**Kick-off: joint drive for legged robots and arms**

Our robot customers build legs, arms and exoskeletons, and lose months pairing motors, gearboxes and drivers. They want one flat planetary gear joint motor module, ratio 6:1, with motor, gears, angle sensing and driver in one case. We plan 1,500 a year, at a works cost of 250 dollars or less.

**Output**
- 3.85 N m rated for four minutes at a time, at up to 240 rpm; 10.34 N m peak for one second; 298 rpm without load.
- 800 N radially and 200 N axially, either way. The usual payload is 2 kg at 170 mm; it may tilt the output as well as turn it.
- Backlash 15 arcmin at most.

**Supply:** 24 V, 132 W rated, from a battery that accepts braking energy. The host's cable ends in an XT30 plug. CAN and RS485 share a four-way plug, two by two at 2 mm. Both plugs come in from the side.

**Room:** 85 mm across, 40 mm along the axis, 400 g.

**Links, already in production, all aluminium**
- Moving link: 28 mm pilot, six M3 on a 20 mm circle, and three 4 mm dowels on 18 mm that enter 3 mm.
- Fixed link, front: 41 mm pilot, six M3 on 70 mm.
- Fixed link, rear: six M3 on 67.5 mm, round a 60 mm opening.

A customer uses either fixed link, so both faces are needed. The link may take heat from the module.

**Use:** dry rooms with ordinary dust, 0 to 35 °C. The host homes every joint at start-up, and holds the robot safely when power is cut.

We are an ordinary small drive maker: our own machine shop, winding and assembly, and the trade's usual suppliers of castings, printed and moulded parts, sheet metal, forgings, gears, heat treatment, plating, magnets and electronics.

# The design

Through 6:1, the rotor must give 0.64 N m rated and 1.72 N m at peak, and run at 1,788 rpm free. The payload is 2 × 9.81 × 0.17 = 3.3 N m. I count it as a tilting moment too, on top of the 800 N.

## Where the gears can hide

Height is the hard limit. An inner-rotor motor in an 85 mm case has room for a rotor of about 50 mm. Torque goes with diameter squared, so it needs (60/50)² = 1.44 times the iron length of a 60 mm air gap: 14 mm instead of 10. A plain rotor also fills the middle, so the gears go behind it. That makes 17 mm of motor with coil ends, 20 mm of gears and bearings and 11 mm of driver: 48 mm, against 40. A hollow one could hold the gears, but those 4 mm of extra iron would use up the whole height.

An outer rotor leaves the middle still. I bond a 60 mm stator, 9.8 mm long, onto a fixed tube and put the gears inside its 40 mm bore. The rotor is a cup over the stator. It has 28 magnets of 10 x 5.5 x 1.5 mm, a 0.4 mm air gap and a 1.2 mm steel yoke, 66.2 mm outside. The drum round it comes to 76 mm.

The fixed ring has 60 teeth, the sun 12 and each of three planets 24, so the ratio is 1 + 60/12. At module 0.6 the ring's tooth gaps would reach 37.0 mm, which leaves 1.5 mm a side for ring and tube together. At 0.5 the peak tooth force is 1.72 / (3 × 0.003) = 191 N. On 6 mm wide teeth that presses sun and planet together at about 1,300 MPa, which needs case-hardened steel. Module 0.4 would bring nearly 1,700 MPa, over the 1,500 or so that even such steel bears for good. Sun and planets are therefore 16MnCr5, hobbed and case-hardened, with their running seats ground. The ring is 42CrMo4, broached and hardened. A 12-tooth sun would be undercut, so I shift it +0.4, and planets and ring -0.4; all centres stay at 9 mm.

Each tooth is thinned 0.008 mm. Two meshes with 0.016 mm of play each let the planet's centre move 0.016 mm at 9 mm radius, or 6 arcmin. The needles' 0.005 mm adds 2.

The ring must resist 10.34 × 5/6 = 8.6 N m. It is a bonded slip fit with three 2 mm dowels as keys, each carrying 165 N, so the thin tube sees no press fit there.

## Keeping the link's load off the rotor

A crossed-roller bearing would take everything in one row, but it costs several times a pair of ball bearings, and 250 dollars doesn't allow it. I set a sealed 6805 in front of the planets and a 6706 behind them, 12.7 mm apart. With 800 N at the output face, the 6805 carries 800 × 17.4 / 12.7 = 1,100 N and the 6706 300 N; tilting adds 260 N to each. Their static ratings are roughly 2.6 and 0.9 kN, to be confirmed with the supplier.

Carrier and cage, both 7075-T6, are screwed together through posts between the planets. They draw the bearings against two shoulders in the housing, so thrust is held both ways, and a shim takes out the end play. At peak each planet pin carries 10.34 / (3 × 0.009) = 383 N. The pins are pressed into the carrier, with 0.03 mm of play in the cage.

The rotor has its own small bearings: a 684 in the carrier on the sun's nose and an MR128 in the rear plate, 18 mm apart with the sun's teeth between them. A wave washer preloads both.

## Iron, copper and heat

Fourteen pole pairs at 1,788 rpm make 417 Hz. Plain steel sheet would waste several watts there, so the 28 laminations are 0.35 mm electrical steel, M270-35A, stamped. Each of 24 teeth carries 17 turns of 0.6 mm wire. One phase is 136 turns of about 30 mm, 0.25 ohm, or 0.29 with links and leads. At 5.5 A amplitude the winding loses 1.5 × 5.5² × 0.29 = 13 W, and about 17 W hot. This heat leaves through tube and front face into the link.

Six MOSFETs sit under the board, over a rib of the rear plate, with a silicone pad squeezed from 1 to 0.8 mm between them. The encoder chip at the board's centre reads a magnet in the rotor's hub across 1 mm. A second encoder on the output would give the absolute angle. Since the host homes anyway, I save its cost and height. Power and bus sockets look out through a window in the cover. The board is ordered in a panel, whose rails carry the fiducials for both sides and break off after soldering.

At rated torque the case can reach 75 °C. Two moulded guards of PA6-GF30, held by silicone adhesive, cover the drum and the top of the driver cover. A sleeve stands 2.6 mm off the drum on six ribs and stops 1 mm short of both link faces. A plate stands 1.8 mm over the cover on four feet, with slots for the cover's screws and a hole for its lamp. Air passes behind both.

## Five leads past a spinning cup

Three phase leads and two thermistor wires leave at the front, because the cup covers the rear. They pass under the rotor's open end, climb a bay in the drum's wall and come in above the rotor to a slot in the rear plate. A bead of epoxy holds them to the floor, 1 mm below the rotor, so a pull on a plug can't lift them into it. A moulded guide of PA6-GF30 keeps them off the yoke. They end in plugs that pass the slot, so the driver comes off without soldering.

## Bar or die

Housing, rear plate and cover are 6061-T6, turned and milled from bar and anodised. A die of some 20,000 dollars for the housing alone adds 13 dollars each in the first year, and the bearing seats would still need machining. The housing's seats for bearings, ring gear and rear plate are bored in one chucking. The web is turned from 7075-T6, and the yoke from steel tube.

Eight M2.5 screws hold the rear plate. At 1 kN each and a friction of 0.15 they hold 8 × 1,000 × 0.15 × 0.0355 = 43 N m, so the dowel only clocks the plate.

## Putting the rotor in, and getting it out

After the plate's dowel, the ring gear and its keys go in, then the carrier with its bearings from the front, and planets, 6706, shim and cage from the rear. The wound stator is bonded on the tube. The magnets then pull hard at the rotor, so it comes down on three M2.5 jacking screws that bear on the tube. The drum clears the yoke by 0.3 mm, less than the air gap, so the magnets can't strike the stator. The sun's nose enters its bearing 0.5 mm before the teeth meet. Lead guide, rear plate, pad, board and cover follow. Last come the guards, the plate from the rear and the sleeve from the front. Service runs backwards as far as the cage, with the same screws; stator and ring gear stay bonded in, and the guards stay on cover and housing.

## Check

- Size: met without guards for the unused link face and the cover's side, 84 mm across of 85 and 39 mm high of 40. On the front face a guard has 2 mm of depth: 1 mm up to the output face, and the 1 mm of height left. Round the cover it has 1.5 mm a side inside the rear link's opening.
- Mass: met without those guards. I aim at 332 g; the pieces add up to an estimated 350 g, 14 g of it for sleeve and plate. That is 5% over my aim but under 400 g, and leaves 50 g.
- Rated torque: to be tested. 24 V gives 13.9 V a phase at 187 rad/s, so 5.5 A yields 1.5 × 5.5 × 13.9 / 187 × 6 = 3.7 N m before gear losses. Expect to need nearer 6 A, so the phase rating must rise from its present 5.5 A.
- Peak torque: to be tested. The same sum at 19.57 A gives 13 N m, which leaves a fifth for saturation and friction.
- Speed, 298 rpm free and 240 rpm loaded: to be tested. Hot and at 6 A, the winding's drop of 2.2 V leaves about 250 rpm.
- 132 W: to be tested. At 240 rpm, 97 W of output, 20 W of hot copper at 6 A and 2 W of iron leave 13 W for gears and driver. Braking energy goes back to the battery through the driver, also to be tested.
- Four minutes at rated torque: to be tested. The 132 - 97 = 35 W of loss would warm the 336 g inside the guards by some 40 K in 240 s with no cooling. A rear link cools less, as the heat must first climb the drum's wall. From 35 °C that makes a case of 75 °C, which can burn a hand or an exoskeleton's wearer. Hence the guards; how hot they get, and how much cooling they cost, has to be tested.
- Safe to touch: missed. A hand laid flat across the rear rests on sleeve and plate, but a fingertip still reaches the rear plate and the cover's side between them. With a rear link, the front face is bare, and so is the cover's side above the link. Before release the unused face and the cover's side each need a guard, which the model below doesn't have yet. In front it must clear the moving link, so I have to ask the buyer how wide that link is.
- One second of peak: to be tested. 167 W warms 33 g of copper by 13 K.
- 800 N, 200 N and tilting: within the radial ratings above, at 1,360 N and 560 N. Thrust doesn't raise the static load: on the 6706, 0.6 × 560 + 0.5 × 200 = 436 N. To pass 560 N by friction, each cage screw needs 560 / (3 × 0.15) = 1.2 kN, and 70 N more for thrust; their tightening torque has to be set for that. All to be tested together.
- Backlash: 8 arcmin nominal, an estimated 14 with made teeth; to be tested.
- Link faces: met for the fixed links, with 4.5 mm at most for their screws and little height on the pilots: 0.9 mm on the 28 mm one, 0.6 mm on the 41 mm one. Not shown for the moving link. If it's wider than 37 mm, it clears the case by only 0.2 mm, so its pilot can't reach past the flange's 0.3 mm chamfer. Should the buyer's answer on its width be over 37 mm, the flange must stand out further.
- Plugs: met with the front link, as both sockets open to the side; missed with a rear link until its height is known. Over it they have 4.9 mm, of which a cap head on the screw under the power plug takes 3 mm and leaves 1.9 mm for the link. That link is already in production, so I have to ask the buyer: how high do link and screw head stand there? If it's over 4.9 mm, the sockets must move before release, a change which the model below doesn't have yet.
- Dry rooms, dust, 0 to 35 °C: to be tested. The output bearings are sealed, but the connector window is open and has no gasket. Dust can reach the board, for which a protective lacquer still has to be specified, and the module isn't splash-proof.
- Cost: not costed, so 250 dollars isn't shown; suppliers' prices and our own hours have to be added up before release. Bar stock, catalogue bearings and the single encoder serve it.

I accept these trade-offs. The encoder repeats every 60° of output, and there is no brake. Unmounted, the case can't shed rated heat for long, and the thermistor lags, so the driver must time the peaks. The yoke runs at over 1.8 T. Metal is thin under the rear mounting holes (0.5 mm) and the index spot (0.4 mm). The guide's mould shuts off at 0.6° and will wear. Sun and phase plug offer little lead-in to an assembly robot.

One fit stays open. Both output bearings have only 0.01 mm of interference in the housing, less than the sizes scatter. From 20 to 75 °C the aluminium outgrows them by 37 × 55 × 0.000011 = 0.022 mm, and they come loose. So far they are only pressed in; they must get retaining compound too.

design.py (build123d, millimetres) builds the pieces and their assembly, and ends with product, the parts list, where each made piece names the folder of its shop programs. Its other words: bodies: what moves as one, the first standing still; joins: how the copies of a body hold; joints: a tree, each at 0 in the pose drawn; flexible: thin and springy; couples: gears, screws, belts and cables; cables: drawn only; order: each copy with the way it comes from, and how far; show: about six seconds of the product at work; stands: false if it is held, hung or bolted down; mounted: what a wall, door or bench holds; planet: wheels on a carrier; part_of: the larger machine; in_place: wound, tied or threaded where it sits; carries: the load of its use; yearly: how many are made in a year; spec: the ratings, loads, sizes and flows of such a product; drives: what moves each axis; tools: tool points with their payload. Part 1 of 2:

FILE: design.py
"""Planetary joint module: outer-rotor motor, 6:1 planetary stage, encoder and driver in one case.

Many of the pieces on the main axis share one origin, the centre of the output face. Front is down, rear is up.
"""
import math

from build123d import *


LEAD_IN = 0.3
CLEARANCE_HOLE = {2: 2.2, 2.5: 2.7}

# Housing
CASE_D, CASE_CHAMFER, SEAM_CHAMFER = 76, 1, 0.15
Z_HUB, Z_FRONT, Z_SEAM, Z_REAR, Z_TOP = 0.2, 1, 22.5, 25, 36
HUB_D, HUB_CHAMFER = 41, 0.2
SPOKES, SPOKE_W, SPOKE_ANGLE = 6, 7, 30
POCKET_R0, POCKET_R1, POCKET_CORNER = 21.5, 35, 4
POCKET_DEPTH = 1.4
MARK_D, MARK_DEPTH, MARK_ANGLE, Z_MARK = 2.5, 0.1, -8, 13.3  # drilled index spot
FRONT_PCD, PAD_D = 70, 5.6  # six M3 for the fixed link, in the wall outside the rotor
MOUNT_THREAD, MOUNT_DEPTH = 4.5, 5.3  # the mounting holes of both faces are blind
Z_FLOOR, Z_PAD, Z_BAY, Z_LEDGE = 3.4, 5.9, 6.9, 21
ROOM_D = 66.8  # closer to the yoke than the air gap: on its way in, the rotor meets the wall before the stator
SPIGOT_D, SEAM_GAP = 74.4, 0.1  # the rear plate bears on the ledge alone
Z_DRUM = Z_SEAM - SEAM_GAP
BAY_R, BAY_W, BAY_ARC, LEAD_WAY_ARC, SHORT_BAY_ARC = 33.5, 6.5, 28, 8, 5.5  # between the screw bosses
DEEP_BAY_ANGLE, DEEP_BAY_ARC = 50, 18  # four bays go on to the floor beside the mounting holes
LEAD_ANGLE = 180
DOWEL_D, DOWEL_SEAT_D, DOWEL_L, Z_DOWEL = 1.5, 1.55, 5, 17.3  # ISO 2338, bonded; clocks the rear plate
DOWEL_R = (CASE_D + ROOM_D) / 4  # in the middle of the wall

# Rear plate
RIM_SCREWS, RIM_PCD, RIM_ANGLE, RIM_SCREW_L = 8, 71, 22.5, 6
RIM_SEAT_D, RIM_SEAT_NECK, RIM_SEAT_FLARE, SEAT_DEPTH = 5.4, 5, 1.2, 2
RIM_THREAD_DEPTH = 5
REAR_PCD, MOUNT_MOUTH_D = 67.5, 3.4  # six M3 for the fixed link
FOOT_D, Z_FOOT = 4.8, 19.2  # bosses that close these holes above the rotor
COLLAR_D, COLLAR_H = 53.9, 2
COLLAR_BORE, COLLAR_GAP = 52, 11.5
SPIGOT_PLAY, DOWEL_NOTCH_W = 0.04, 1.6  # the spigot centres the plate; the dowel, in a radial notch, only clocks it
RECESS_D, Z_RECESS, RECESS_CORNER, LEAD_WAY_W, LEAD_WAY_R = 62.4, 23.7, 3.2, 15, 36.4
PLATE_BAY_R, PLATE_BAY_ARC = 33.1, 14
LEAD_SLOT_X, LEAD_SLOT_W, SLOT_CHAMFER = -22.2, 6, 0.5  # passes the phase plug
CENTRE_BOSS_D, Z_LAND, BOARD_BOSS_D = 15, 26.5, 4.4

# Driver cover
COVER_D, COVER_BORE, COVER_TOP, COVER_CHAMFER = 57, 54, 1, 1
COVER_PCD, COVER_ANGLE, COVER_SCREW_L = 52, 45, 12
COVER_SEAT_D, COVER_SEAT_NECK, COVER_SEAT_FLARE = 4.4, 3.8, 0.8
WINDOW_W, WINDOW_H, LINTEL_W, LINTEL_T, FLAT_Y = 29.5, 9.5, 26, 0.8, -24
LINTEL_L, PHASE_RELIEF = 16, (21, 14)  # the top is thinned over the connectors
LAMP_AT, LAMP_HOLE_D, LAMP_MOUTH_D = (16.3, 5.8), 1, 1.4
COLUMN_D, COLUMN_FILLET = 5.8, 2.7

# Driver board and its connectors
BOARD_D, BOARD_T, Z_BOARD = 50, 1.6, 28.3
TAB_W, TAB_Y, TAB_CORNER = 21.6, -25.6, 1.5
BOARD_SCREW_GRID, BOARD_SCREW_L = (26, 32), 5
BOARD_NOTCH_D, BOARD_NOTCH_X, BOARD_CORNER = 6.4, -20, 1
MOUTH_Y, PLUG_H, PLUG_WALL = -25.3, 5, 0.55
POWER_X, POWER_W, POWER_PITCH, POWER_LUGS = 4, 9.9, 5, 11  # Amass XT30PW-M
PHASE_X, PHASE_W, PHASE_PITCH, PHASE_LUGS = -6.2, 11.5, 3.5, 13  # Amass MR30PW-M
AMASS_L, AMASS_DEPTH, AMASS_LUG_Y, POWER_LEG_Y, PHASE_LEG_Y = 9, 6.3, 10, 13.1, 13.2
AMASS_LEG_HOLE, AMASS_LUG_HOLE, LEG_L, PHASE_PLUG_L = 1.9, 1, 2.4, 8
SIGNAL_X, SIGNAL_W, SIGNAL_L, SIGNAL_PITCH = -6, 6, 7, 2  # PHB 2.0, 2 x 2
SIGNAL_LEG_Y, SIGNAL_HOLE = 9, 0.8
SENSOR_AT, SENSOR_PLUG_L = (-10.5, -11.4), 2.5  # JST SH
FET_X, FET_PITCH, FET_SIZE, FET_H = BOARD_SCREW_GRID[0] / 2, 3.9, 3.3, 1
ENCODER_SIZE, ENCODER_H = 3, 0.9
THERMAL_PAD_W, THERMAL_PAD_L, THERMAL_PAD_T, THERMAL_PAD_CORNER = 4, 24, 1, 1  # squeezed to 0.8

# Planetary stage: ratio 1 + 60 / 12, three planets
MODULE, PRESSURE_ANGLE, SHIFT = 0.5, 20, 0.4
SUN_TEETH, PLANET_TEETH, RING_TEETH, PLANETS = 12, 24, 60, 3
THINNING = 0.008  # off each tooth: 6 arcmin at the output, and the needles' play adds 2
TOOTH_CHAMFER, SUN_CHAMFER = 0.3, 0.5  # on the ends that slide into mesh
RATIO = 1 + RING_TEETH / SUN_TEETH
ORBIT_R = MODULE * (SUN_TEETH + PLANET_TEETH) / 2

# Output: carrier and cage draw a 6805 and a 6706 against the housing's shoulders, one on each side of the planets
MAIN_BORE, MAIN_D, MAIN_W, Z_MAIN = 25, 37, 7, 1.2  # bearing 6805
BACK_BORE, BACK_W, Z_BACK = 30, 4, 15.4  # bearing 6706, as large outside as the 6805
Z_CARRIER, Z_TUBE = Z_MAIN + MAIN_W, Z_BACK + BACK_W
MAIN_JOURNAL_D, MAIN_SEAT_D, BACK_JOURNAL_D = MAIN_BORE + 0.01, MAIN_D - 0.01, BACK_BORE - 0.01  # k6, M7 and g5
SHIM_BORE, SHIM_D, SHIM_T = 30.1, 32, 0.2  # under the cage's collar; picked from 0.1 to 0.3 to take out the pair's end play
FLANGE_D = 28
OUTPUT_PCD, OUTPUT_DEPTH = 20, 5.5  # six M3 for the moving link
LINK_DOWEL_D, LINK_DOWEL_DEPTH = 4, 3  # three H7 holes, on whose floors the link's ISO 8734 dowels stop
PIN_D, PIN_L, PIN_SEAT_D, PIN_SLIP_D, Z_PIN = 3, 16, 2.98, 3.03, 3.2  # ISO 8734, pressed in the carrier, free in the cage
NEEDLE_D, NEEDLE_W, PLANET_BORE = 5, 7, 5.01  # needle set K 3 x 5 x 7; bores are sorted for 0.005 of play on an m6 pin
WASHER_D, WASHER_T, END_PLAY, TOOTH_W = 8, 0.3, 0.1, 6
Z_PLANET = Z_CARRIER + WASHER_T + END_PLAY
Z_TEETH = Z_PLANET + (NEEDLE_W - TOOTH_W) / 2
Z_CAGE = Z_PLANET + NEEDLE_W + END_PLAY + WASHER_T
Z_CAGE_COLLAR, Z_CAGE_TOP = Z_TUBE + SHIM_T, 20.3
POST_D, CAGE_BORE, POST_ANGLE, PLANET_ROOM_D, POST_CORNER = 24.4, 11, 60, 13.6, 1
CAGE_SCREW_R, CAGE_SCREW_L, CAGE_SEAT_D, Z_CAGE_SCREW, CAGE_THREAD_DEPTH = 10, 12, 5, 16.3, 5

# Ring gear: a bonded slip fit, keyed by three dowels that lie half in the ring and half in the housing
RING_SEAT_D, RING_PLAY, RING_BORE, RING_STOP_D, Z_RING = 34.8, 0.02, 29, 33.4, 8.8
Z_RING_TOP = Z_TEETH + TOOTH_W
KEYS, KEY_D, KEY_L, KEY_ANGLE, Z_KEY = 3, 2, 6, 60, 9.3  # ISO 2338

# Sun and rotor run in a 684 in the carrier and an MR128 in the rear plate, preloaded by a wave washer
NOSE_BORE, NOSE_BEARING_D, NOSE_W, NOSE_SEAT_D = 4, 9, 4, 9.01  # bearing 684, which slides in an H6 seat
Z_NOSE_BEARING = Z_CARRIER - NOSE_W
WAVE_BORE, WAVE_D, WAVE_T, WAVES, WAVE_FREE, WAVE_FITTED = 7, 8.8, 0.1, 3, 0.7, 0.4  # about 5 N; flat, it stops the rotor in a shock
Z_WAVE = Z_NOSE_BEARING - WAVE_FITTED
NOSE_D, Z_NOSE, NOSE_POCKET_D, Z_NOSE_POCKET = 3.99, 1.4, 4.5, 1  # the long nose finds its bearing before the teeth meet
SUN_SHAFT_D, SUN_PRESS, Z_SUN, Z_SUN_END = 5, 0.02, 8.8, 23
RELIEF_DEPTH, RELIEF_W, KNURL_L = 0.15, 0.6, 2.4  # a straight knurl behind the teeth drives; the ground seat beyond it centres
SMALL_BORE, SMALL_D, SMALL_W, SMALL_SEAT_D = 8, 12, 3.5, 11.99  # bearing MR128 in an M7 seat
REAR_JOURNAL_D, INNER_SHOULDER_D, OUTER_SHOULDER_D, Z_REAR_BEARING = 7.99, 9, 10.8, 22.4

# Motor: 24 teeth, 28 poles
STATOR_D, STATOR_BORE, STATOR_FLAT, BOND_GAP, STATOR_SHOULDER_D = 60, 40, 19.5, 0.02, 42
TEETH, TOOTH_BODY_W, BACK_IRON_D, SHOE_D, SLOT_MOUTH, SLOT_CORNER = 24, 2.5, 43.2, 58, 1.8, 0.3
SHEETS, SHEET_T, Z_STATOR = 28, 0.35, 6.5
STACK_H = SHEETS * SHEET_T
COAT_T, COAT_BORE, COAT_D = 0.2, 42.4, 59.6  # epoxy in the slots and on both ends; bore, seat and rim stay bare
COIL_R0, COIL_R1, COIL_BUILD, LINK_W, Z_LINKS = 21.9, 28.6, 1.35, 1.5, 3.9  # two layers of wire, 0.66 over its enamel
POLES, AIR_GAP, MAGNET_T, MAGNET_W, MAGNET_L, Z_YOKE = 28, 0.4, 1.5, 5.5, 10, 6.4
YOKE_BORE = STATOR_D + 2 * (AIR_GAP + MAGNET_T)
YOKE_D, YOKE_SEAT_D, YOKE_PRESS, YOKE_L, RIM_BREAK = 66.2, 64.6, 0.09, 12.3, 0.15
FINGER_D, FINGER_H, FINGER_GAP = YOKE_BORE - 0.2, 1, MAGNET_W + 0.1  # the web's fingers space the magnets and take their torque
Z_STOP, Z_RIM = Z_YOKE + MAGNET_L, Z_YOKE + YOKE_L
Z_SKIRT = Z_STOP - FINGER_H
ROTOR_HUB_D, Z_HUB_END, Z_HUB_TOP = 10, 16.4, 26.2
WEB_T, WEB_D, CROWN_D, Z_WEB, Z_DISH = 1.2, 61.4, 41.2, 18.5, 20.8
DISH_D, KNEE_D, Z_KNEE, COIL_ROOM_D, Z_STEP, SKIRT_BORE = 33.2, 41.2, 19.9, 58.8, 17.5, 61.2  # the web's underside
VENT_R0, VENT_R1, WEB_SPOKE_W, VENT_CORNER = 14, 28.8, 6, 2.5
JACK_PCD = 38  # three M2.5 for jacking screws, which bear on the tube's rim and ease the rotor in and out
TARGET_D, TARGET_H, Z_TARGET = 6, 2.5, 23.9  # encoder magnet
BEAD_D, BEAD_L, Z_BEAD = 1.6, 3, 6.5  # thermistor
BEAD_ANGLE = LEAD_ANGLE + 180 / TEETH
BEAD_R = (TOOTH_BODY_W / 2 + COAT_T + COIL_BUILD + BEAD_D / 2) / math.sin(math.pi / TEETH)

# Leads and their guide
PHASE_LEAD_D, PHASE_LEAD_YS, SENSOR_LEAD_D, SENSOR_LEAD_YS = 1.4, (3.9, 1.3, -1.3), 0.5, (-3.6, -4.2)
LEAD_BEND, LEAD_WALL_X, LEAD_RISE_X, Z_LEAD_LOW, Z_LEAD_HIGH = 4.2, -35.4, LEAD_SLOT_X + 0.4, Z_FLOOR + 0.8, Z_RECESS - 0.8
BOND_X, BOND_L, BOND_W, BOND_H = -29.5, 2.5, 12, 2  # epoxy over the leads, 1 mm under the rotor's open end
LOOP_AT, LOOP_R, LOOP_START, LOOP_END = (-4.5, 15.7), 4.3, 55, 219  # service loop over the board, with its headings
SLACK_X, SLACK_R, SLACK_PITCH = -18, 3, 1.2  # the thermistor wires' coil
GUIDE_BORE, GUIDE_W, GUIDE_PLAY, GUIDE_GROOVE, GUIDE_FLOOR, GUIDE_RAMP = 67.4, 11.6, 0.15, 1.5, 0.85, 5
GUIDE_ARC = BAY_ARC - 3  # short of its bay's ends, which leaves room for the gates' vestiges
GUIDE_DRAFT, Z_PARTING, Z_GUIDE_WALL = 0.6, Z_LEAD_LOW + LEAD_BEND, Z_LEDGE - GUIDE_PLAY
PEGS, PEG_D, PEG_H, PEG_HOLE_D, PEG_HOLE_DEPTH = [(-34.2, -8.2), (-34.2, 8.2)], 2, 2, 2.2, 2.3

# Guards against touch: a sleeve round the drum, which stays behind both link faces, and a plate over the driver cover
GUARD_D, GUARD_T, GUARD_SETBACK, GUARD_RIB_W = 84, 1.2, 1, 1
Z_GUARD_TOP, GUARD_FOOT_D, GUARD_FEET_PCD, GUARD_LAMP_D = 39, 3, 40, 3

ON_BASE = (Align.CENTER, Align.CENTER, Align.MIN)
OUTWARD = (Align.MIN, Align.CENTER)


def polar(r, angle):
    return r * math.cos(math.radians(angle)), r * math.sin(math.radians(angle))


def bolt_circle(d, count, start=0):
    return [polar(d / 2, start + k * 360 / count) for k in range(count)]


RIM_HOLES = bolt_circle(RIM_PCD, RIM_SCREWS, RIM_ANGLE)
FRONT_HOLES = bolt_circle(FRONT_PCD, SPOKES, SPOKE_ANGLE)
REAR_HOLES = bolt_circle(REAR_PCD, SPOKES, SPOKE_ANGLE)
OUTPUT_HOLES = bolt_circle(OUTPUT_PCD, SPOKES, SPOKE_ANGLE)
COVER_HOLES = bolt_circle(COVER_PCD, 4, COVER_ANGLE)
PIN_HOLES = bolt_circle(2 * ORBIT_R, PLANETS)
CAGE_HOLES = bolt_circle(2 * CAGE_SCREW_R, PLANETS, POST_ANGLE)
KEY_HOLES = bolt_circle(RING_SEAT_D, KEYS, KEY_ANGLE)
JACK_HOLES = bolt_circle(JACK_PCD, 3, SPOKE_ANGLE)
DEEP_BAY_ANGLES = [half + side * DEEP_BAY_ANGLE for half in (0, 180) for side in (-1, 1)]
BOARD_HOLES = [(sx * BOARD_SCREW_GRID[0] / 2, sy * BOARD_SCREW_GRID[1] / 2) for sx, sy in ((1, 1), (-1, 1), (-1, -1), (1, -1))]
POWER_LEGS = [(POWER_X + s * POWER_PITCH / 2, MOUTH_Y + POWER_LEG_Y) for s in (-1, 1)]
PHASE_LEGS = [(PHASE_X + PHASE_LEG_Y, s * PHASE_PITCH) for s in (-1, 0, 1)]
LUG_HOLES = [(POWER_X + s * POWER_LUGS / 2, MOUTH_Y + POWER_LEG_Y - AMASS_LUG_Y) for s in (-1, 1)]
LUG_HOLES += [(PHASE_X + PHASE_LEG_Y - AMASS_LUG_Y, s * PHASE_LUGS / 2) for s in (-1, 1)]
SIGNAL_LEGS = [(SIGNAL_X + sx * SIGNAL_PITCH / 2, MOUTH_Y + SIGNAL_LEG_Y + sy * SIGNAL_PITCH / 2) for sy in (-1, 1) for sx in (-1, 1)]
FET_PLACES = [(FET_X, (k - 2.5) * FET_PITCH) for k in range(6)]


# Sketches

def half_section(*points):
    """A turned profile, from (radius, z) corners."""
    with BuildSketch(Plane.XZ) as section:
        Polygon(*points, align=None)
    return section.sketch


def at_height(z, sketch):
    return Pos(0, 0, z) * sketch


def corners_on(sketch, d):
    return [v for v in sketch.vertices() if abs(math.hypot(v.X, v.Y) - d / 2) < 1e-4 and abs(v.Y) > 1e-4]


def between_spokes(r0, r1, spoke_w, corner):
    """The six fields between six spokes; the first lies on +x."""
    with BuildSketch() as fields:
        Circle(r1)
        Circle(r0, mode=Mode.SUBTRACT)
        with PolarLocations(0, SPOKES, SPOKE_ANGLE):
            Rectangle(r1 + 1, spoke_w, align=OUTWARD, mode=Mode.SUBTRACT)
        fillet(corners_on(fields, 2 * r0) + corners_on(fields, 2 * r1), corner)
    return fields.sketch


def open_seat(edge_d, pcd, d, neck, flare):
    """A screw head's seat on +x, open to the edge through a flared mouth."""
    mouth_d = edge_d + 0.3
    with BuildSketch() as seat:
        Rectangle(edge_d / 2 + 5, 3 * d, align=OUTWARD)
        Circle(mouth_d / 2, mode=Mode.SUBTRACT)
        with Locations((pcd / 2, 0)):
            Circle(d / 2)
            Rectangle(d, neck, align=OUTWARD)
        fillet([v for v in corners_on(seat, mouth_d) if abs(v.Y) < d], flare)
    return seat.sketch


def rim_seat():
    return open_seat(CASE_D, RIM_PCD, RIM_SEAT_D, RIM_SEAT_NECK, RIM_SEAT_FLARE)


def cover_seat():
    return open_seat(COVER_D, COVER_PCD, COVER_SEAT_D, COVER_SEAT_NECK, COVER_SEAT_FLARE)


def room_with_bosses(d, pcd, count, start, boss_d, corner):
    """A round pocket into which screw bosses reach from the wall."""
    with BuildSketch() as room:
        Circle(d / 2)
        with PolarLocations(pcd / 2, count, start):
            Circle(boss_d / 2, mode=Mode.SUBTRACT)
            if d - pcd > 2 * corner:
                Rectangle(d / 2, boss_d, align=OUTWARD, mode=Mode.SUBTRACT)
        fillet(corners_on(room, d), corner)
    return room.sketch


def wall_bays():
    """The wall is thinned between the screw bosses; the bay on +x is split by the dowel's boss."""
    with BuildSketch() as bays:
        with PolarLocations(0, RIM_SCREWS - 1, 360 / RIM_SCREWS, 360 - 360 / RIM_SCREWS):
            add(bay(-BAY_ARC / 2, BAY_ARC))
        add(bay(-BAY_ARC / 2, SHORT_BAY_ARC))
        add(bay(BAY_ARC / 2 - SHORT_BAY_ARC, SHORT_BAY_ARC))
    return bays.sketch


def bay(start, arc, r=BAY_R, width=BAY_W):
    with BuildLine() as middle:
        CenterArc((0, 0), r, start, arc)
    with BuildSketch() as slot:
        SlotArc(middle.wire(), width)
    return slot.sketch


def deep_bays():
    """The bays that reach the floor: four for lightness, and the way for the leads."""
    with BuildSketch() as bays:
        for angle in DEEP_BAY_ANGLES:
            add(bay(angle - DEEP_BAY_ARC / 2, DEEP_BAY_ARC))
        add(bay(LEAD_ANGLE - LEAD_WAY_ARC / 2, LEAD_WAY_ARC))
    return bays.sketch


def coil_room():
    with BuildSketch() as room:
        add(room_with_bosses(ROOM_D, FRONT_PCD, SPOKES, SPOKE_ANGLE, PAD_D, BAY_W / 2))
        Circle(STATOR_SHOULDER_D / 2, mode=Mode.SUBTRACT)
    return room.sketch


def keyed_bore(gap=0):
    """The stator's bore with its flat; less the bond gap it is the tube that carries the stator."""
    with BuildSketch() as bore:
        Circle(STATOR_BORE / 2 - gap)
        with Locations((STATOR_FLAT - gap, 0)):
            Rectangle(2, STATOR_BORE, align=OUTWARD, mode=Mode.SUBTRACT)
    return bore.sketch


def plate_recess():
    with BuildSketch() as way:
        Circle(LEAD_WAY_R)
        Rectangle(CASE_D, LEAD_WAY_W, rotation=LEAD_ANGLE, align=OUTWARD, mode=Mode.INTERSECT)
        fillet(corners_on(way, 2 * LEAD_WAY_R), RECESS_CORNER)
    with BuildSketch() as recess:
        add(room_with_bosses(RECESS_D, COVER_PCD, 4, COVER_ANGLE, BOARD_BOSS_D, RECESS_CORNER))
        add(way.sketch)
        for angle in DEEP_BAY_ANGLES:
            add(bay(angle - PLATE_BAY_ARC / 2, PLATE_BAY_ARC, PLATE_BAY_R))
        Circle(CENTRE_BOSS_D / 2, mode=Mode.SUBTRACT)
    return recess.sketch


def spigot_notch(r, width):
    """On +x: a notch in the rear plate's spigot, from a round end about r out through the edge."""
    with BuildSketch() as notch:
        with Locations((r, 0)):
            Circle(width / 2)
            Rectangle(CASE_D / 2 - r + width, width, align=OUTWARD)
    return notch.sketch


def rim_notch():
    """Opens a rim screw's hole to the spigot's edge, so that no thin skin stands in the fit."""
    return spigot_notch(RIM_PCD / 2, CLEARANCE_HOLE[2.5])


def dowel_notch():
    """Runs on past the dowel, which bears on its flanks only."""
    return spigot_notch(DOWEL_R - LEAD_IN, DOWEL_NOTCH_W)


def lead_slot(gap=0):
    with BuildSketch() as slot:
        with Locations((LEAD_SLOT_X, 0)):
            SlotOverall(LEAD_WAY_W - 2 * gap, LEAD_SLOT_W - 2 * gap, rotation=90)
    return slot.sketch


def cooling_land():
    """The rib between two board bosses that takes the MOSFETs' heat."""
    with BuildSketch() as land:
        with Locations((FET_X, 0)):
            SlotCenterToCenter(BOARD_SCREW_GRID[1], BOARD_BOSS_D, rotation=90)
    return land.sketch


def cover_room():
    return room_with_bosses(COVER_BORE, COVER_PCD, 4, COVER_ANGLE, COLUMN_D, COLUMN_FILLET)


def plug_relief():
    with BuildSketch() as relief:
        with Locations((0, FLAT_Y)):
            RectangleRounded(LINTEL_W, LINTEL_L, COLUMN_FILLET)
        with Locations((PHASE_X, 0)):
            RectangleRounded(*PHASE_RELIEF, COLUMN_FILLET)
    return relief.sketch


def cage_posts():
    with BuildSketch() as posts:
        Circle(POST_D / 2)
        Circle(CAGE_BORE / 2, mode=Mode.SUBTRACT)
        with Locations(PIN_HOLES):
            Circle(PLANET_ROOM_D / 2, mode=Mode.SUBTRACT)
        fillet(corners_on(posts, POST_D) + corners_on(posts, CAGE_BORE), POST_CORNER)
    return posts.sketch


def stator_slot(coat=0):
    """One winding slot on +x, bare or inside its coat; its mouth runs out past the stator's rim."""
    outer_d, inner_d = SHOE_D - 2 * coat, BACK_IRON_D + 2 * coat
    with BuildSketch() as slot:
        Polygon((0, 0), polar(STATOR_D, -180 / TEETH), polar(STATOR_D, 180 / TEETH), align=None)
        Circle(outer_d / 2, mode=Mode.INTERSECT)
        Circle(inner_d / 2, mode=Mode.SUBTRACT)
        for side in (-1, 1):
            Rectangle(STATOR_D, TOOTH_BODY_W + 2 * coat, rotation=side * 180 / TEETH, align=OUTWARD, mode=Mode.SUBTRACT)
        fillet(corners_on(slot, outer_d) + corners_on(slot, inner_d), SLOT_CORNER - coat)
        with Locations((SHOE_D / 2, 0)):
            Rectangle(STATOR_D - SHOE_D + 1, SLOT_MOUTH - 2 * coat)
    return slot.sketch


def slotted_disc(d, coat=0):
    with BuildSketch() as disc:
        Circle(d / 2)
        with PolarLocations(0, TEETH, 180 / TEETH):
            add(stator_slot(coat), mode=Mode.SUBTRACT)
    return disc.sketch


def drafted(height):
    return height * math.tan(math.radians(GUIDE_DRAFT))


def guide_wall():
    with BuildSketch(Plane.XY.offset(Z_PARTING)) as wall:
        add(bay(LEAD_ANGLE - GUIDE_ARC / 2, GUIDE_ARC, width=BAY_W - 2 * GUIDE_PLAY))
    return wall.sketch


def guide_bore():
    """The room that the lead guide leaves for the rotor, as a half section."""
    r = GUIDE_BORE / 2
    return half_section((0, Z_BAY), (r + drafted(Z_GUIDE_WALL - Z_BAY), Z_BAY), (r, Z_GUIDE_WALL), (0, Z_GUIDE_WALL))


def guide_arm():
    """Seen along y: from the top of the wall in over the rotor, and a ramp to the rear plate's slot."""
    outer, inner = GUIDE_GROOVE / 2, GUIDE_GROOVE / 2 + GUIDE_FLOOR
    x_end, x_bend, z_bend = LEAD_SLOT_X + LEAD_SLOT_W / 2 - GUIDE_PLAY, LEAD_WALL_X + LEAD_BEND, Z_LEAD_HIGH - LEAD_BEND
    with BuildSketch(Plane.XZ) as arm:
        with BuildLine():
            back = CenterArc((x_bend, z_bend), LEAD_BEND + outer, 180, -90)
            front = CenterArc((x_bend, z_bend), LEAD_BEND - inner, 180, -90)
            Polyline(back @ 1, (LEAD_SLOT_X, Z_LEAD_HIGH + outer), (LEAD_SLOT_X, Z_LEAD_HIGH), (x_end, Z_LEAD_HIGH),
                     (x_end - GUIDE_RAMP, Z_LEAD_HIGH - inner), front @ 1)
            Line(back @ 0, front @ 0)
        make_face()
    return arm.sketch


def guide_groove():
    """All that lies outside the floor on which a lead runs."""
    half, x_out, z_out = GUIDE_GROOVE / 2, -CASE_D / 2, Z_LEAD_HIGH + LEAD_BEND + 1
    x_floor, z_floor = LEAD_WALL_X + half, Z_LEAD_HIGH - half
    with BuildSketch(Plane.XZ) as groove:
        with BuildLine():
            wall = FilletPolyline((LEAD_RISE_X, Z_LEAD_LOW + half), (x_floor, Z_LEAD_LOW + half),
                                  (x_floor + drafted(z_floor - Z_LEAD_LOW - half), z_floor), (LEAD_RISE_X - LEAD_BEND, z_floor), radius=LEAD_BEND - half)
            ramp = RadiusArc(wall @ 1, (LEAD_RISE_X + half, Z_LEAD_HIGH + LEAD_BEND), -LEAD_BEND - half)
            Polyline(ramp @ 1, (x_out, z_out), (x_out, Z_FLOOR), wall @ 0)
        make_face()
    return groove.sketch


def tip_d(teeth, shift):
    return MODULE * (teeth + 2 + 2 * shift)


def toothed(teeth, shift, root, tip, thinning):
    """An involute outline between two diameters, with a tooth on +x."""
    alpha = math.radians(PRESSURE_ANGLE)
    base_r = MODULE * teeth / 2 * math.cos(alpha)
    at_base = (math.pi / 2 + 2 * shift * math.tan(alpha) - thinning / MODULE) / teeth + math.tan(alpha) - alpha
    first, last = (math.sqrt(max(d / 2 / base_r, 1) ** 2 - 1) for d in (root, tip))
    rolls = [first + (last - first) * k / 5 for k in range(6)]
    flank = [(base_r * math.hypot(1, t), math.degrees(at_base - t + math.atan(t))) for t in rolls]
    pitch = 360 / teeth
    foot = flank[0][1] + (math.degrees(0.4 * MODULE / root) if root / 2 < base_r else 0)
    with BuildSketch() as wheel:
        with BuildLine():
            for k in range(teeth):
                middle = k * pitch
                for side in (-1, 1):
                    Spline([polar(r, middle + side * half) for r, half in flank])
                    if root / 2 < base_r:
                        Line(polar(root / 2, middle + side * foot), polar(base_r, middle + side * flank[0][1]))
                CenterArc((0, 0), tip / 2, middle - flank[-1][1], 2 * flank[-1][1])
                CenterArc((0, 0), root / 2, middle + foot, pitch - 2 * foot)
        make_face()
    return wheel.sketch


def spur(teeth, shift):
    return toothed(teeth, shift, tip_d(teeth, shift) - 4.5 * MODULE, tip_d(teeth, shift), THINNING)


def ring_gaps():
    """What the broach takes out of the ring gear, which keeps a tooth on +x."""
    return Rot(0, 0, 180 / RING_TEETH) * toothed(RING_TEETH, -SHIFT, RING_BORE, tip_d(RING_TEETH, -SHIFT) + MODULE / 2, -THINNING)


# Case

def mounting_hole():
    """A blind M3 whose flat-bottomed core hole runs on past the thread."""
    CounterSinkHole(3 / 2, MOUNT_MOUTH_D / 2, MOUNT_THREAD, counter_sink_angle=90)
    Hole(2.5 / 2, MOUNT_DEPTH)


def make_housing():
    r, spigot, seat, ring_seat = CASE_D / 2, SPIGOT_D / 2, MAIN_SEAT_D / 2, RING_SEAT_D / 2
    with BuildPart() as housing:
        revolve(half_section(
            (0, Z_HUB), (HUB_D / 2 - HUB_CHAMFER, Z_HUB), (HUB_D / 2, Z_HUB + HUB_CHAMFER), (HUB_D / 2, Z_FRONT),
            (r - CASE_CHAMFER, Z_FRONT), (r, Z_FRONT + CASE_CHAMFER), (r, Z_DRUM - SEAM_CHAMFER), (r - SEAM_CHAMFER, Z_DRUM),
            (spigot + LEAD_IN, Z_DRUM), (spigot, Z_DRUM - LEAD_IN), (spigot, Z_LEDGE), (ROOM_D / 2 + LEAD_IN, Z_LEDGE),
            (ROOM_D / 2, Z_LEDGE - LEAD_IN), (ROOM_D / 2, Z_PAD), (STATOR_SHOULDER_D / 2, Z_PAD), (STATOR_SHOULDER_D / 2, Z_STATOR),
            (0, Z_STATOR)), Axis.Z)
        extrude(at_height(Z_STATOR, keyed_bore(BOND_GAP)), Z_TUBE - Z_STATOR)
        chamfer(housing.faces().filter_by(Plane.XY).filter_by_position(Axis.Z, Z_TUBE - 0.01, Z_TUBE + 0.01).edges(), LEAD_IN)
        revolve(half_section(
            (0, Z_HUB), (seat + LEAD_IN, Z_HUB), (seat, Z_HUB + LEAD_IN), (seat, Z_CARRIER), (RING_STOP_D / 2, Z_CARRIER),
            (RING_STOP_D / 2, Z_RING), (ring_seat, Z_RING), (ring_seat, Z_BACK - LEAD_IN), (ring_seat + LEAD_IN, Z_BACK), (seat, Z_BACK),
            (seat, Z_TUBE - LEAD_IN), (seat + LEAD_IN, Z_TUBE), (0, Z_TUBE)), Axis.Z, mode=Mode.SUBTRACT)
        with Locations([(x, y, Z_BACK) for x, y in KEY_HOLES]):
            Hole(KEY_D / 2, Z_BACK - Z_RING)
        extrude(at_height(Z_BAY, wall_bays()), Z_LEDGE - Z_BAY, dir=(0, 0, 1), mode=Mode.SUBTRACT)
        extrude(at_height(Z_FLOOR, deep_bays()), Z_BAY - Z_FLOOR, dir=(0, 0, 1), mode=Mode.SUBTRACT)
        extrude(at_height(Z_FLOOR, coil_room()), Z_PAD - Z_FLOOR, dir=(0, 0, 1), mode=Mode.SUBTRACT)
        extrude(at_height(Z_FRONT, between_spokes(POCKET_R0, POCKET_R1, SPOKE_W, POCKET_CORNER)), POCKET_DEPTH, mode=Mode.SUBTRACT)
        with Locations([(x, y, Z_LEDGE) for x, y in RIM_HOLES]):
            Hole(2.5 / 2, RIM_THREAD_DEPTH)
        with Locations([Plane((x, y, Z_FRONT), z_dir=(0, 0, -1)) for x, y in FRONT_HOLES]):
            mounting_hole()
        with Locations([(x, y, Z_BAY) for x, y in PEGS]):
            Hole(PEG_HOLE_D / 2, PEG_HOLE_DEPTH)
        with Locations((DOWEL_R, 0, Z_LEDGE)):
            Hole(DOWEL_SEAT_D / 2, Z_LEDGE - Z_DOWEL)
        with Locations(Plane((*polar(r, MARK_ANGLE), Z_MARK), z_dir=polar(1, MARK_ANGLE))):
            Hole(MARK_D / 2, MARK_DEPTH)
            with Locations((0, 0, -MARK_DEPTH)):
                Cone(0, MARK_D / 2, 0.3 * MARK_D, align=(Align.CENTER, Align.CENTER, Align.MAX), mode=Mode.SUBTRACT)
    return housing.part


def make_rear_plate():
    r, spigot, collar, seat = CASE_D / 2, (SPIGOT_D - SPIGOT_PLAY) / 2, COLLAR_D / 2, SMALL_SEAT_D / 2
    z_collar, z_lip = Z_REAR + COLLAR_H, Z_REAR_BEARING + SMALL_W
    with BuildPart() as plate:
        revolve(half_section(
            (seat + LEAD_IN, Z_REAR_BEARING), (CENTRE_BOSS_D / 2, Z_REAR_BEARING), (CENTRE_BOSS_D / 2, Z_LEDGE),
            (spigot - LEAD_IN, Z_LEDGE), (spigot, Z_LEDGE + LEAD_IN), (spigot, Z_SEAM), (r, Z_SEAM), (r, Z_REAR - CASE_CHAMFER),
            (r - CASE_CHAMFER, Z_REAR), (collar, Z_REAR), (collar, z_collar - LEAD_IN), (collar - LEAD_IN, z_collar),
            (COLLAR_BORE / 2, z_collar), (COLLAR_BORE / 2, Z_REAR), (CENTRE_BOSS_D / 2, Z_REAR), (CENTRE_BOSS_D / 2, Z_LAND),
            (OUTER_SHOULDER_D / 2, Z_LAND), (OUTER_SHOULDER_D / 2, z_lip), (seat, z_lip), (seat, Z_REAR_BEARING + LEAD_IN)), Axis.Z)
        extrude(at_height(Z_LEDGE, plate_recess()), Z_RECESS - Z_LEDGE, mode=Mode.SUBTRACT)
        with BuildSketch(Plane.XY.offset(Z_REAR)):
            with PolarLocations(collar, 4, COVER_ANGLE):
                Rectangle(COLUMN_D, COLLAR_GAP)
        extrude(amount=COLLAR_H, mode=Mode.SUBTRACT)
        extrude(at_height(Z_REAR, cooling_land()), Z_LAND - Z_REAR)
        with Locations([(x, y, Z_REAR) for x, y in BOARD_HOLES]):
            Cylinder(BOARD_BOSS_D / 2, Z_BOARD - Z_REAR, align=ON_BASE)
        extrude(at_height(Z_RECESS, lead_slot()), Z_REAR - Z_RECESS, mode=Mode.SUBTRACT)
        chamfer(plate.edges(Select.LAST).group_by(Axis.Z)[0], SLOT_CHAMFER)
        with BuildSketch(Plane.XY.offset(Z_REAR)):
            with PolarLocations(0, RIM_SCREWS, RIM_ANGLE):
                add(rim_seat())
        extrude(amount=-SEAT_DEPTH, mode=Mode.SUBTRACT)
        with Locations([(x, y, Z_FOOT) for x, y in REAR_HOLES]):
            Cylinder(FOOT_D / 2, Z_LEDGE - Z_FOOT, align=ON_BASE)
        with Locations([(x, y, Z_REAR) for x, y in REAR_HOLES]):
            mounting_hole()
        for holes, d in ((RIM_HOLES, CLEARANCE_HOLE[2.5]), (COVER_HOLES + BOARD_HOLES, 2)):
            with Locations([(x, y, Z_BOARD) for x, y in holes]):
                Hole(d / 2)
        with BuildSketch(Plane.XY.offset(Z_LEDGE)):
            with PolarLocations(0, RIM_SCREWS, RIM_ANGLE):
                add(rim_notch())
        extrude(amount=Z_SEAM - Z_LEDGE, mode=Mode.SUBTRACT)
        extrude(at_height(Z_LEDGE, dowel_notch()), Z_SEAM - Z_LEDGE, mode=Mode.SUBTRACT)
        mouth = plate.edges().filter_by_position(Axis.Z, Z_LEDGE, Z_LEDGE)
        chamfer([edge for edge in mouth if (edge.center() - (DOWEL_R, 0, Z_LEDGE)).length < DOWEL_NOTCH_W], LEAD_IN)
    return plate.part


def make_driver_cover():
    with BuildPart() as cover:
        with Locations((0, 0, Z_REAR)):
            Cylinder(COVER_D / 2, Z_TOP - Z_REAR, align=ON_BASE)
        chamfer(cover.edges().sort_by(Axis.Z)[-1], COVER_CHAMFER)
        extrude(at_height(Z_REAR, cover_room()), Z_TOP - COVER_TOP - Z_REAR, mode=Mode.SUBTRACT)
        with Locations((0, -COVER_D / 2, Z_REAR)):
            Box(WINDOW_W, COVER_D / 2, WINDOW_H, align=ON_BASE, mode=Mode.SUBTRACT)
        extrude(at_height(Z_REAR, plug_relief()), Z_TOP - LINTEL_T - Z_REAR, mode=Mode.SUBTRACT)
        split(bisect_by=Plane((0, FLAT_Y, 0), z_dir=(0, 1, 0)))
        with BuildSketch(Plane.XY.offset(Z_TOP)):
            with PolarLocations(0, 4, COVER_ANGLE):
                add(cover_seat())
        extrude(amount=-SEAT_DEPTH, mode=Mode.SUBTRACT)
        with Locations([(x, y, Z_TOP) for x, y in COVER_HOLES]):
            Hole(CLEARANCE_HOLE[2] / 2)
        with Locations((*LAMP_AT, Z_TOP)):
            CounterSinkHole(LAMP_HOLE_D / 2, LAMP_MOUTH_D / 2, counter_sink_angle=90)
    return cover.part


def make_drum_guard():
    """A moulded sleeve on six ribs. By its draft it widens toward the rear, so it slips on from the front and bears there."""
    z_front, z_rear = Z_FRONT + GUARD_SETBACK, Z_REAR - GUARD_SETBACK
    r, drum, half, lean = GUARD_D / 2, CASE_D / 2, GUARD_RIB_W / 2, drafted(z_rear - z_front)
    tip = drum + BOND_GAP
    with BuildPart() as rib:
        with BuildSketch(Plane.YZ.offset(drum - 1)):
            Polygon((-half, z_front), (half, z_front), (half - lean, z_rear), (lean - half, z_rear), align=None)
        extrude(amount=r - GUARD_T / 2 - drum + 1)
    with BuildPart() as guard:
        revolve(half_section((r - lean - GUARD_T, z_front), (r - lean, z_front), (r, z_rear), (r - GUARD_T, z_rear)), Axis.Z)
        with PolarLocations(0, SPOKES, SPOKE_ANGLE):
            add(rib.part)
        revolve(half_section((0, z_front), (tip, z_front), (tip + lean, z_rear), (0, z_rear)), Axis.Z, mode=Mode.SUBTRACT)
    return guard.part


def make_cover_guard():
    """A plate on four feet with the driver cover's outline; the cover's screws and lamp stay in reach."""
    z_plate = Z_GUARD_TOP - GUARD_T
    with BuildPart() as guard:
        with Locations((0, 0, z_plate)):
            Cylinder(COVER_D / 2, GUARD_T, align=ON_BASE)
        split(bisect_by=Plane((0, FLAT_Y, 0), z_dir=(0, 1, 0)))
        with BuildSketch(Plane.XY.offset(Z_GUARD_TOP)):
            with PolarLocations(0, 4, COVER_ANGLE):
                add(cover_seat())
        extrude(amount=-GUARD_T, mode=Mode.SUBTRACT)
        with Locations((*LAMP_AT, Z_GUARD_TOP)):
            Hole(GUARD_LAMP_D / 2)
        with Locations([(x, y, Z_TOP) for x, y in bolt_circle(GUARD_FEET_PCD, 4)]):
            Cylinder(GUARD_FOOT_D / 2, z_plate - Z_TOP, align=ON_BASE)
    return guard.part


# Gearing

def make_carrier():
    with BuildPart() as carrier:
        Cylinder(FLANGE_D / 2, Z_MAIN, align=ON_BASE)
        Cylinder(MAIN_JOURNAL_D / 2, Z_CARRIER, align=ON_BASE)
        with Locations((0, 0, Z_CARRIER)):
            CounterBoreHole(NOSE_POCKET_D / 2, NOSE_SEAT_D / 2, Z_CARRIER - Z_WAVE, Z_CARRIER - Z_NOSE_POCKET)
        rims = carrier.edges().filter_by(GeomType.CIRCLE).group_by(Axis.Z)
        chamfer(rims[0] + rims[-1], LEAD_IN)
        with Locations(OUTPUT_HOLES):
            Cylinder(3 / 2, OUTPUT_DEPTH, align=ON_BASE, mode=Mode.SUBTRACT)
        with Locations([(x, y, Z_CARRIER) for x, y in PIN_HOLES]):
            CounterSinkHole(PIN_SEAT_D / 2, PIN_SEAT_D / 2 + LEAD_IN, counter_sink_angle=90)
        with Locations([Plane((x, y, 0), z_dir=(0, 0, -1)) for x, y in PIN_HOLES]):
            CounterSinkHole(LINK_DOWEL_D / 2, LINK_DOWEL_D / 2 + LEAD_IN, LINK_DOWEL_DEPTH, counter_sink_angle=90)
        with Locations([(x, y, Z_CARRIER) for x, y in CAGE_HOLES]):
            Hole(2.5 / 2, CAGE_THREAD_DEPTH)
    return carrier.part


def make_cage():
    bore, journal, collar = CAGE_BORE / 2, BACK_JOURNAL_D / 2, SHIM_D / 2
    with BuildPart() as cage:
        revolve(half_section(
            (bore, Z_CAGE), (journal - LEAD_IN, Z_CAGE), (journal, Z_CAGE + LEAD_IN), (journal, Z_CAGE_COLLAR), (collar, Z_CAGE_COLLAR),
            (collar, Z_CAGE_TOP), (bore + LEAD_IN, Z_CAGE_TOP), (bore, Z_CAGE_TOP - LEAD_IN)), Axis.Z)
        extrude(at_height(Z_CARRIER, cage_posts()), Z_CAGE - Z_CARRIER)
        with Locations([Plane((x, y, Z_CAGE), z_dir=(0, 0, -1)) for x, y in PIN_HOLES]):
            CounterSinkHole(PIN_SLIP_D / 2, PIN_SLIP_D / 2 + LEAD_IN, counter_sink_angle=90)
        with Locations([(x, y, Z_CAGE_TOP) for x, y in CAGE_HOLES]):
            CounterBoreHole(CLEARANCE_HOLE[2.5] / 2, CAGE_SEAT_D / 2, Z_CAGE_TOP - Z_CAGE_SCREW)
    return cage.part


def make_ring_gear():
    seat, bore = (RING_SEAT_D - RING_PLAY) / 2, RING_BORE / 2
    with BuildPart() as ring:
        revolve(half_section(
            (bore, Z_RING), (seat - LEAD_IN, Z_RING), (seat, Z_RING + LEAD_IN), (seat, Z_RING_TOP),
            (bore + TOOTH_CHAMFER, Z_RING_TOP), (bore, Z_RING_TOP - TOOTH_CHAMFER)), Axis.Z)
        extrude(at_height(Z_RING, ring_gaps()), Z_RING_TOP - Z_RING, dir=(0, 0, 1), mode=Mode.SUBTRACT)
        with Locations([(x, y, Z_RING_TOP) for x, y in KEY_HOLES]):
            Hole(KEY_D / 2)
    return ring.part


def tooth_end(tip, z, size, way):
    """The ring that a chamfer takes off a gear's end at z; the teeth lie toward way (1 or -1)."""
    return half_section((tip / 2 - size - 1, z - way), (tip / 2 + 1, z - way), (tip / 2 + 1, z + way * (size + 1)))


def make_planet():
    z_teeth = Z_TEETH - Z_PLANET
    with BuildPart() as planet:
        extrude(at_height(z_teeth, spur(PLANET_TEETH, -SHIFT)), TOOTH_W, dir=(0, 0, 1))
        for z, way in ((z_teeth, 1), (z_teeth + TOOTH_W, -1)):
            revolve(tooth_end(tip_d(PLANET_TEETH, -SHIFT), z, TOOTH_CHAMFER, way), Axis.Z, mode=Mode.SUBTRACT)
        Cylinder(WASHER_D / 2, NEEDLE_W, align=ON_BASE)
        Hole(PLANET_BORE / 2)
        chamfer(planet.edges().filter_by(GeomType.CIRCLE).group_by(SortBy.RADIUS)[0], LEAD_IN)
    return planet.part


def make_sun():
    nose, collar, shaft = NOSE_D / 2, SUN_SHAFT_D / 2, (SUN_SHAFT_D + SUN_PRESS) / 2
    z_knurl_end = Z_HUB_END + RELIEF_W + KNURL_L
    with BuildPart() as sun:
        extrude(at_height(Z_SUN, spur(SUN_TEETH, SHIFT)), Z_HUB_END - Z_SUN, dir=(0, 0, 1))
        revolve(tooth_end(tip_d(SUN_TEETH, SHIFT), Z_SUN, SUN_CHAMFER, 1), Axis.Z, mode=Mode.SUBTRACT)
        revolve(half_section(
            (0, Z_NOSE), (nose - SUN_CHAMFER, Z_NOSE), (nose, Z_NOSE + SUN_CHAMFER), (nose, Z_CARRIER), (collar, Z_CARRIER),
            (collar, Z_HUB_END), (shaft, Z_HUB_END), (shaft, Z_SUN_END - SUN_CHAMFER), (shaft - LEAD_IN, Z_SUN_END), (0, Z_SUN_END)), Axis.Z)
        for r, z in ((nose, Z_CARRIER - RELIEF_W), (shaft, Z_HUB_END), (shaft, z_knurl_end)):
            revolve(half_section((r - RELIEF_DEPTH, z), (r + 1, z), (r + 1, z + RELIEF_W), (r - RELIEF_DEPTH, z + RELIEF_W)),
                    Axis.Z, mode=Mode.SUBTRACT)
    return sun.part


# Motor

def make_rotor_web():
    bore, hub, shoulder, journal = SUN_SHAFT_D / 2, ROTOR_HUB_D / 2, INNER_SHOULDER_D / 2, REAR_JOURNAL_D / 2
    rim, crown, pocket = (YOKE_SEAT_D + YOKE_PRESS) / 2, CROWN_D / 2, TARGET_D / 2 + BOND_GAP
    with BuildPart() as web:
        revolve(half_section(
            (bore, Z_TARGET), (bore, Z_HUB_END + LEAD_IN), (bore + LEAD_IN, Z_HUB_END), (hub, Z_HUB_END), (hub, Z_DISH),
            (DISH_D / 2, Z_DISH), (DISH_D / 2, Z_KNEE), (KNEE_D / 2, Z_KNEE), (KNEE_D / 2, Z_WEB), (COIL_ROOM_D / 2, Z_WEB),
            (COIL_ROOM_D / 2, Z_STEP), (SKIRT_BORE / 2, Z_STEP), (SKIRT_BORE / 2, Z_SKIRT), (FINGER_D / 2, Z_SKIRT), (FINGER_D / 2, Z_STOP),
            (rim - RIM_BREAK, Z_STOP), (rim, Z_STOP + RIM_BREAK), (rim, Z_RIM), (WEB_D / 2, Z_RIM), (WEB_D / 2, Z_WEB + WEB_T),
            (crown + Z_DISH - Z_WEB, Z_WEB + WEB_T), (crown, Z_DISH + WEB_T), (shoulder, Z_DISH + WEB_T), (shoulder, Z_REAR_BEARING),
            (journal, Z_REAR_BEARING), (journal, Z_HUB_TOP - LEAD_IN), (journal - LEAD_IN, Z_HUB_TOP), (pocket + LEAD_IN, Z_HUB_TOP),
            (pocket, Z_HUB_TOP - LEAD_IN), (pocket, Z_TARGET)), Axis.Z)
        extrude(at_height(Z_WEB, between_spokes(VENT_R0, VENT_R1, WEB_SPOKE_W, VENT_CORNER)), Z_HUB_TOP - Z_WEB, mode=Mode.SUBTRACT)
        with BuildSketch(Plane.XY.offset(Z_SKIRT)):
            with PolarLocations(STATOR_D / 2, POLES):
                Rectangle(rim - STATOR_D / 2, FINGER_GAP, align=OUTWARD)
        extrude(amount=FINGER_H, mode=Mode.SUBTRACT)
        with Locations([(x, y, Z_HUB_TOP) for x, y in JACK_HOLES]):
            Hole(2.5 / 2)
    return web.part


def make_rotor_yoke():
    with BuildPart() as yoke:
        Cylinder(YOKE_D / 2, YOKE_L, align=ON_BASE)
        with Locations((0, 0, YOKE_L)):
            CounterBoreHole(YOKE_BORE / 2, YOKE_SEAT_D / 2, YOKE_L - MAGNET_L)
        ends = yoke.edges().filter_by(GeomType.CIRCLE).group_by(Axis.Z)
        chamfer([ends[0].sort_by(SortBy.RADIUS)[-1], ends[-1].sort_by(SortBy.RADIUS)[0]], LEAD_IN)
    return yoke.part


def make_rotor_magnet():
    with BuildPart() as magnet:
        with BuildSketch():
            Circle(YOKE_BORE / 2)
            Circle(YOKE_BORE / 2 - MAGNET_T, mode=Mode.SUBTRACT)
            Rectangle(YOKE_D, MAGNET_W, align=OUTWARD, mode=Mode.INTERSECT)
        extrude(amount=MAGNET_L)
    return magnet.part


def make_lamination():
    with BuildPart() as lamination:
        with BuildSketch():
            add(slotted_disc(STATOR_D))
            add(keyed_bore(), mode=Mode.SUBTRACT)
        extrude(amount=SHEET_T)
    return lamination.part


def make_stator_coat():
    """The slot insulation: epoxy powder, fused on the stack before it is wound."""
    with BuildPart() as coat:
        with BuildSketch(Plane.XY.offset(Z_STATOR - COAT_T)):
            add(slotted_disc(COAT_D, COAT_T))
            Circle(COAT_BORE / 2, mode=Mode.SUBTRACT)
        extrude(amount=STACK_H + 2 * COAT_T)
        extrude(at_height(Z_STATOR, slotted_disc(STATOR_D)), STACK_H, dir=(0, 0, 1), mode=Mode.SUBTRACT)
    return coat.part


def make_winding():
    """24 coils on the coated teeth, and in front of them the ring of links between the coils, with the star point."""
    core_w, core_h = TOOTH_BODY_W + 2 * COAT_T, STACK_H + 2 * COAT_T
    with BuildPart() as coil:
        with BuildSketch(Plane.YZ.offset(COIL_R0)):
            with Locations((0, Z_STATOR + STACK_H / 2)):
                RectangleRounded(core_w + 2 * COIL_BUILD, core_h + 2 * COIL_BUILD, COIL_BUILD)
                Rectangle(core_w, core_h, mode=Mode.SUBTRACT)
        extrude(amount=COIL_R1 - COIL_R0)
    with BuildPart() as winding:
        with BuildSketch(Plane.XY.offset(Z_LINKS)):
            Circle(COIL_R0 + 0.3 + LINK_W)
            Circle(COIL_R0 + 0.3, mode=Mode.SUBTRACT)
        extrude(amount=LINK_W)
        with PolarLocations(0, TEETH):
            add(coil.part)
    return winding.part

def make_thermistor():
    with BuildPart() as bead:
        Cylinder(BEAD_D / 2, BEAD_L, align=ON_BASE)
        fillet(bead.edges().filter_by(GeomType.CIRCLE), BEAD_D / 4)
    return bead.part


def make_lead_bond():
    """A bead of epoxy on the housing's floor, cast round the leads: a pull on their plugs cannot lift them against the rotor."""
    bend = (LEAD_WALL_X + LEAD_BEND, Z_LEAD_LOW)
    with BuildPart() as bond:
        with Locations((BOND_X, 0, Z_FLOOR)):
            Box(BOND_L, BOND_W, BOND_H, align=(Align.MAX, Align.CENTER, Align.MIN))
        for d, ys in ((PHASE_LEAD_D, PHASE_LEAD_YS), (SENSOR_LEAD_D, SENSOR_LEAD_YS)):
            for y in ys:
                with BuildLine(Plane.XZ.offset(-y)):
                    Line((BOND_X, Z_LEAD_LOW), bend)
                    RadiusArc(bend, (LEAD_WALL_X, Z_LEAD_LOW + LEAD_BEND), LEAD_BEND)
                with BuildSketch(Plane.YZ.offset(BOND_X)):
                    with Locations((y, Z_LEAD_LOW)):
                        Circle(d / 2)
                sweep(mode=Mode.SUBTRACT)
    return bond.part


def make_lead_guide():
    """Shields the leads from the rotor and fills the rear plate's slot round them. It stands on two pegs, shut in by the plate."""
    half, mouth = GUIDE_GROOVE / 2, GUIDE_GROOVE / 2 + drafted(Z_REAR - Z_PARTING)
    with BuildPart() as groove:
        with BuildSketch(Plane.YZ):
            Polygon((half, Z_BAY), (half, Z_PARTING), (mouth, Z_REAR), (-mouth, Z_REAR), (-half, Z_PARTING), (-half, Z_BAY), align=None)
        extrude(amount=CASE_D, both=True)
        extrude(guide_groove(), GUIDE_GROOVE, both=True, mode=Mode.INTERSECT)
    with BuildPart() as guide:
        extrude(guide_wall(), Z_GUIDE_WALL - Z_PARTING, taper=GUIDE_DRAFT)
        extrude(guide_wall(), Z_BAY - Z_PARTING)
        revolve(guide_bore(), Axis.Z, mode=Mode.SUBTRACT)
        extrude(guide_arm(), GUIDE_W / 2, both=True)
        extrude(at_height(Z_LEAD_HIGH, lead_slot(GUIDE_PLAY)), Z_REAR - Z_LEAD_HIGH)
        with Locations([(x, y, Z_BAY - PEG_H) for x, y in PEGS]):
            Cylinder(PEG_D / 2, PEG_H, align=ON_BASE)
        chamfer(guide.edges().group_by(Axis.Z)[0], LEAD_IN)
        with Locations([(0, y) for y in (*PHASE_LEAD_YS, sum(SENSOR_LEAD_YS) / 2)]):
            add(groove.part, mode=Mode.SUBTRACT)
    return guide.part


# Driver

def board_outline():
    with BuildSketch() as outline:
        Circle(BOARD_D / 2)
        Rectangle(TAB_W, -TAB_Y, align=(Align.CENTER, Align.MAX))
        fillet(corners_on(outline, BOARD_D), BOARD_CORNER)
        fillet(outline.vertices().group_by(Axis.Y)[0], TAB_CORNER)
        with Locations(COVER_HOLES):
            Circle(BOARD_NOTCH_D / 2, mode=Mode.SUBTRACT)
        with Locations((BOARD_NOTCH_X, 0)):
            RectangleRounded(LEAD_WAY_W, LEAD_WAY_W, BOARD_CORNER, align=(Align.MAX, Align.CENTER), mode=Mode.SUBTRACT)
    return outline.sketch


def make_driver_board():
    with BuildPart() as board:
        extrude(board_outline(), BOARD_T)
        for holes, d in ((BOARD_HOLES, CLEARANCE_HOLE[2]), (POWER_LEGS + PHASE_LEGS, AMASS_LEG_HOLE),
                         (LUG_HOLES, AMASS_LUG_HOLE), (SIGNAL_LEGS, SIGNAL_HOLE)):
            with Locations(holes):
                Hole(d / 2)
    return board.part


def make_thermal_pad():
    with BuildPart() as pad:
        with BuildSketch():
            RectangleRounded(THERMAL_PAD_W, THERMAL_PAD_L, THERMAL_PAD_CORNER)
        extrude(amount=THERMAL_PAD_T)
    return pad.part


def make_chip(size, height):
    with BuildPart() as chip:
        Box(size, size, height, align=(Align.CENTER, Align.CENTER, Align.MAX))
    return chip.part


# Connectors stand on z = 0 with their mouth at y = 0, open toward -y.

def amass_mouth(width, play=0):
    """The keyed opening of an Amass connector: two corners are bevelled."""
    with BuildSketch(Plane.XZ) as mouth:
        with Locations((0, PLUG_H / 2)):
            Rectangle(width - 2 * PLUG_WALL - play, PLUG_H - 2 * PLUG_WALL - play)
        chamfer(mouth.vertices().group_by(Axis.X)[0], 1)
    return mouth.sketch


def make_amass_shell(width, lugs, pitch, poles):
    with BuildPart() as shell:
        Box(width, AMASS_L, PLUG_H, align=(Align.CENTER, Align.MIN, Align.MIN))
        fillet(shell.edges().filter_by(Axis.Y).group_by(Axis.Z)[-1], 0.6)
        with Locations((0, POWER_LEG_Y - AMASS_LUG_Y, 0)):
            Box(lugs + 2.4, 2.2, 3.7, align=ON_BASE)
        extrude(amass_mouth(width), -AMASS_DEPTH, mode=Mode.SUBTRACT)
        with BuildSketch(Plane.XZ):
            with Locations((0, PLUG_H / 2)), GridLocations(pitch, 0, poles, 1):
                Circle(1)
        extrude(amount=-AMASS_L, mode=Mode.SUBTRACT)
    return shell.part


def make_amass_pin(leg_y):
    """A cross-slit 2 mm pin whose leg bends down into the board."""
    tip = Plane((0, 0.8, PLUG_H / 2), x_dir=(1, 0, 0), z_dir=(0, 1, 0))
    with BuildPart() as pin:
        with Locations(tip):
            Cylinder(1, AMASS_L - 0.8, align=ON_BASE)
        fillet(pin.edges().sort_by(Axis.Y)[0], 0.6)
        with BuildSketch(tip):
            Rectangle(3, 0.25, rotation=45)
            Rectangle(3, 0.25, rotation=-45)
        extrude(amount=4, mode=Mode.SUBTRACT)
        with BuildLine(Plane.YZ):
            FilletPolyline((AMASS_L, PLUG_H / 2), (leg_y, PLUG_H / 2), (leg_y, -LEG_L), radius=1.5)
        with BuildSketch(tip.offset(AMASS_L - 0.8)):
            Circle(AMASS_LEG_HOLE / 2 - 0.05)
        sweep()
    return pin.part


def make_phase_plug():
    with BuildPart() as plug:
        Box(PHASE_W, PHASE_PLUG_L, PLUG_H, align=(Align.CENTER, Align.MAX, Align.MIN))
        fillet(plug.edges().filter_by(Axis.Y), 0.6)
        extrude(amass_mouth(PHASE_W, 0.1), 0.2 - AMASS_DEPTH)
        with BuildSketch(Plane.XZ):
            with Locations((0, PLUG_H / 2)), GridLocations(PHASE_PITCH, 0, 3, 1):
                Circle(1)
        extrude(amount=-AMASS_DEPTH, mode=Mode.SUBTRACT)
    return plug.part
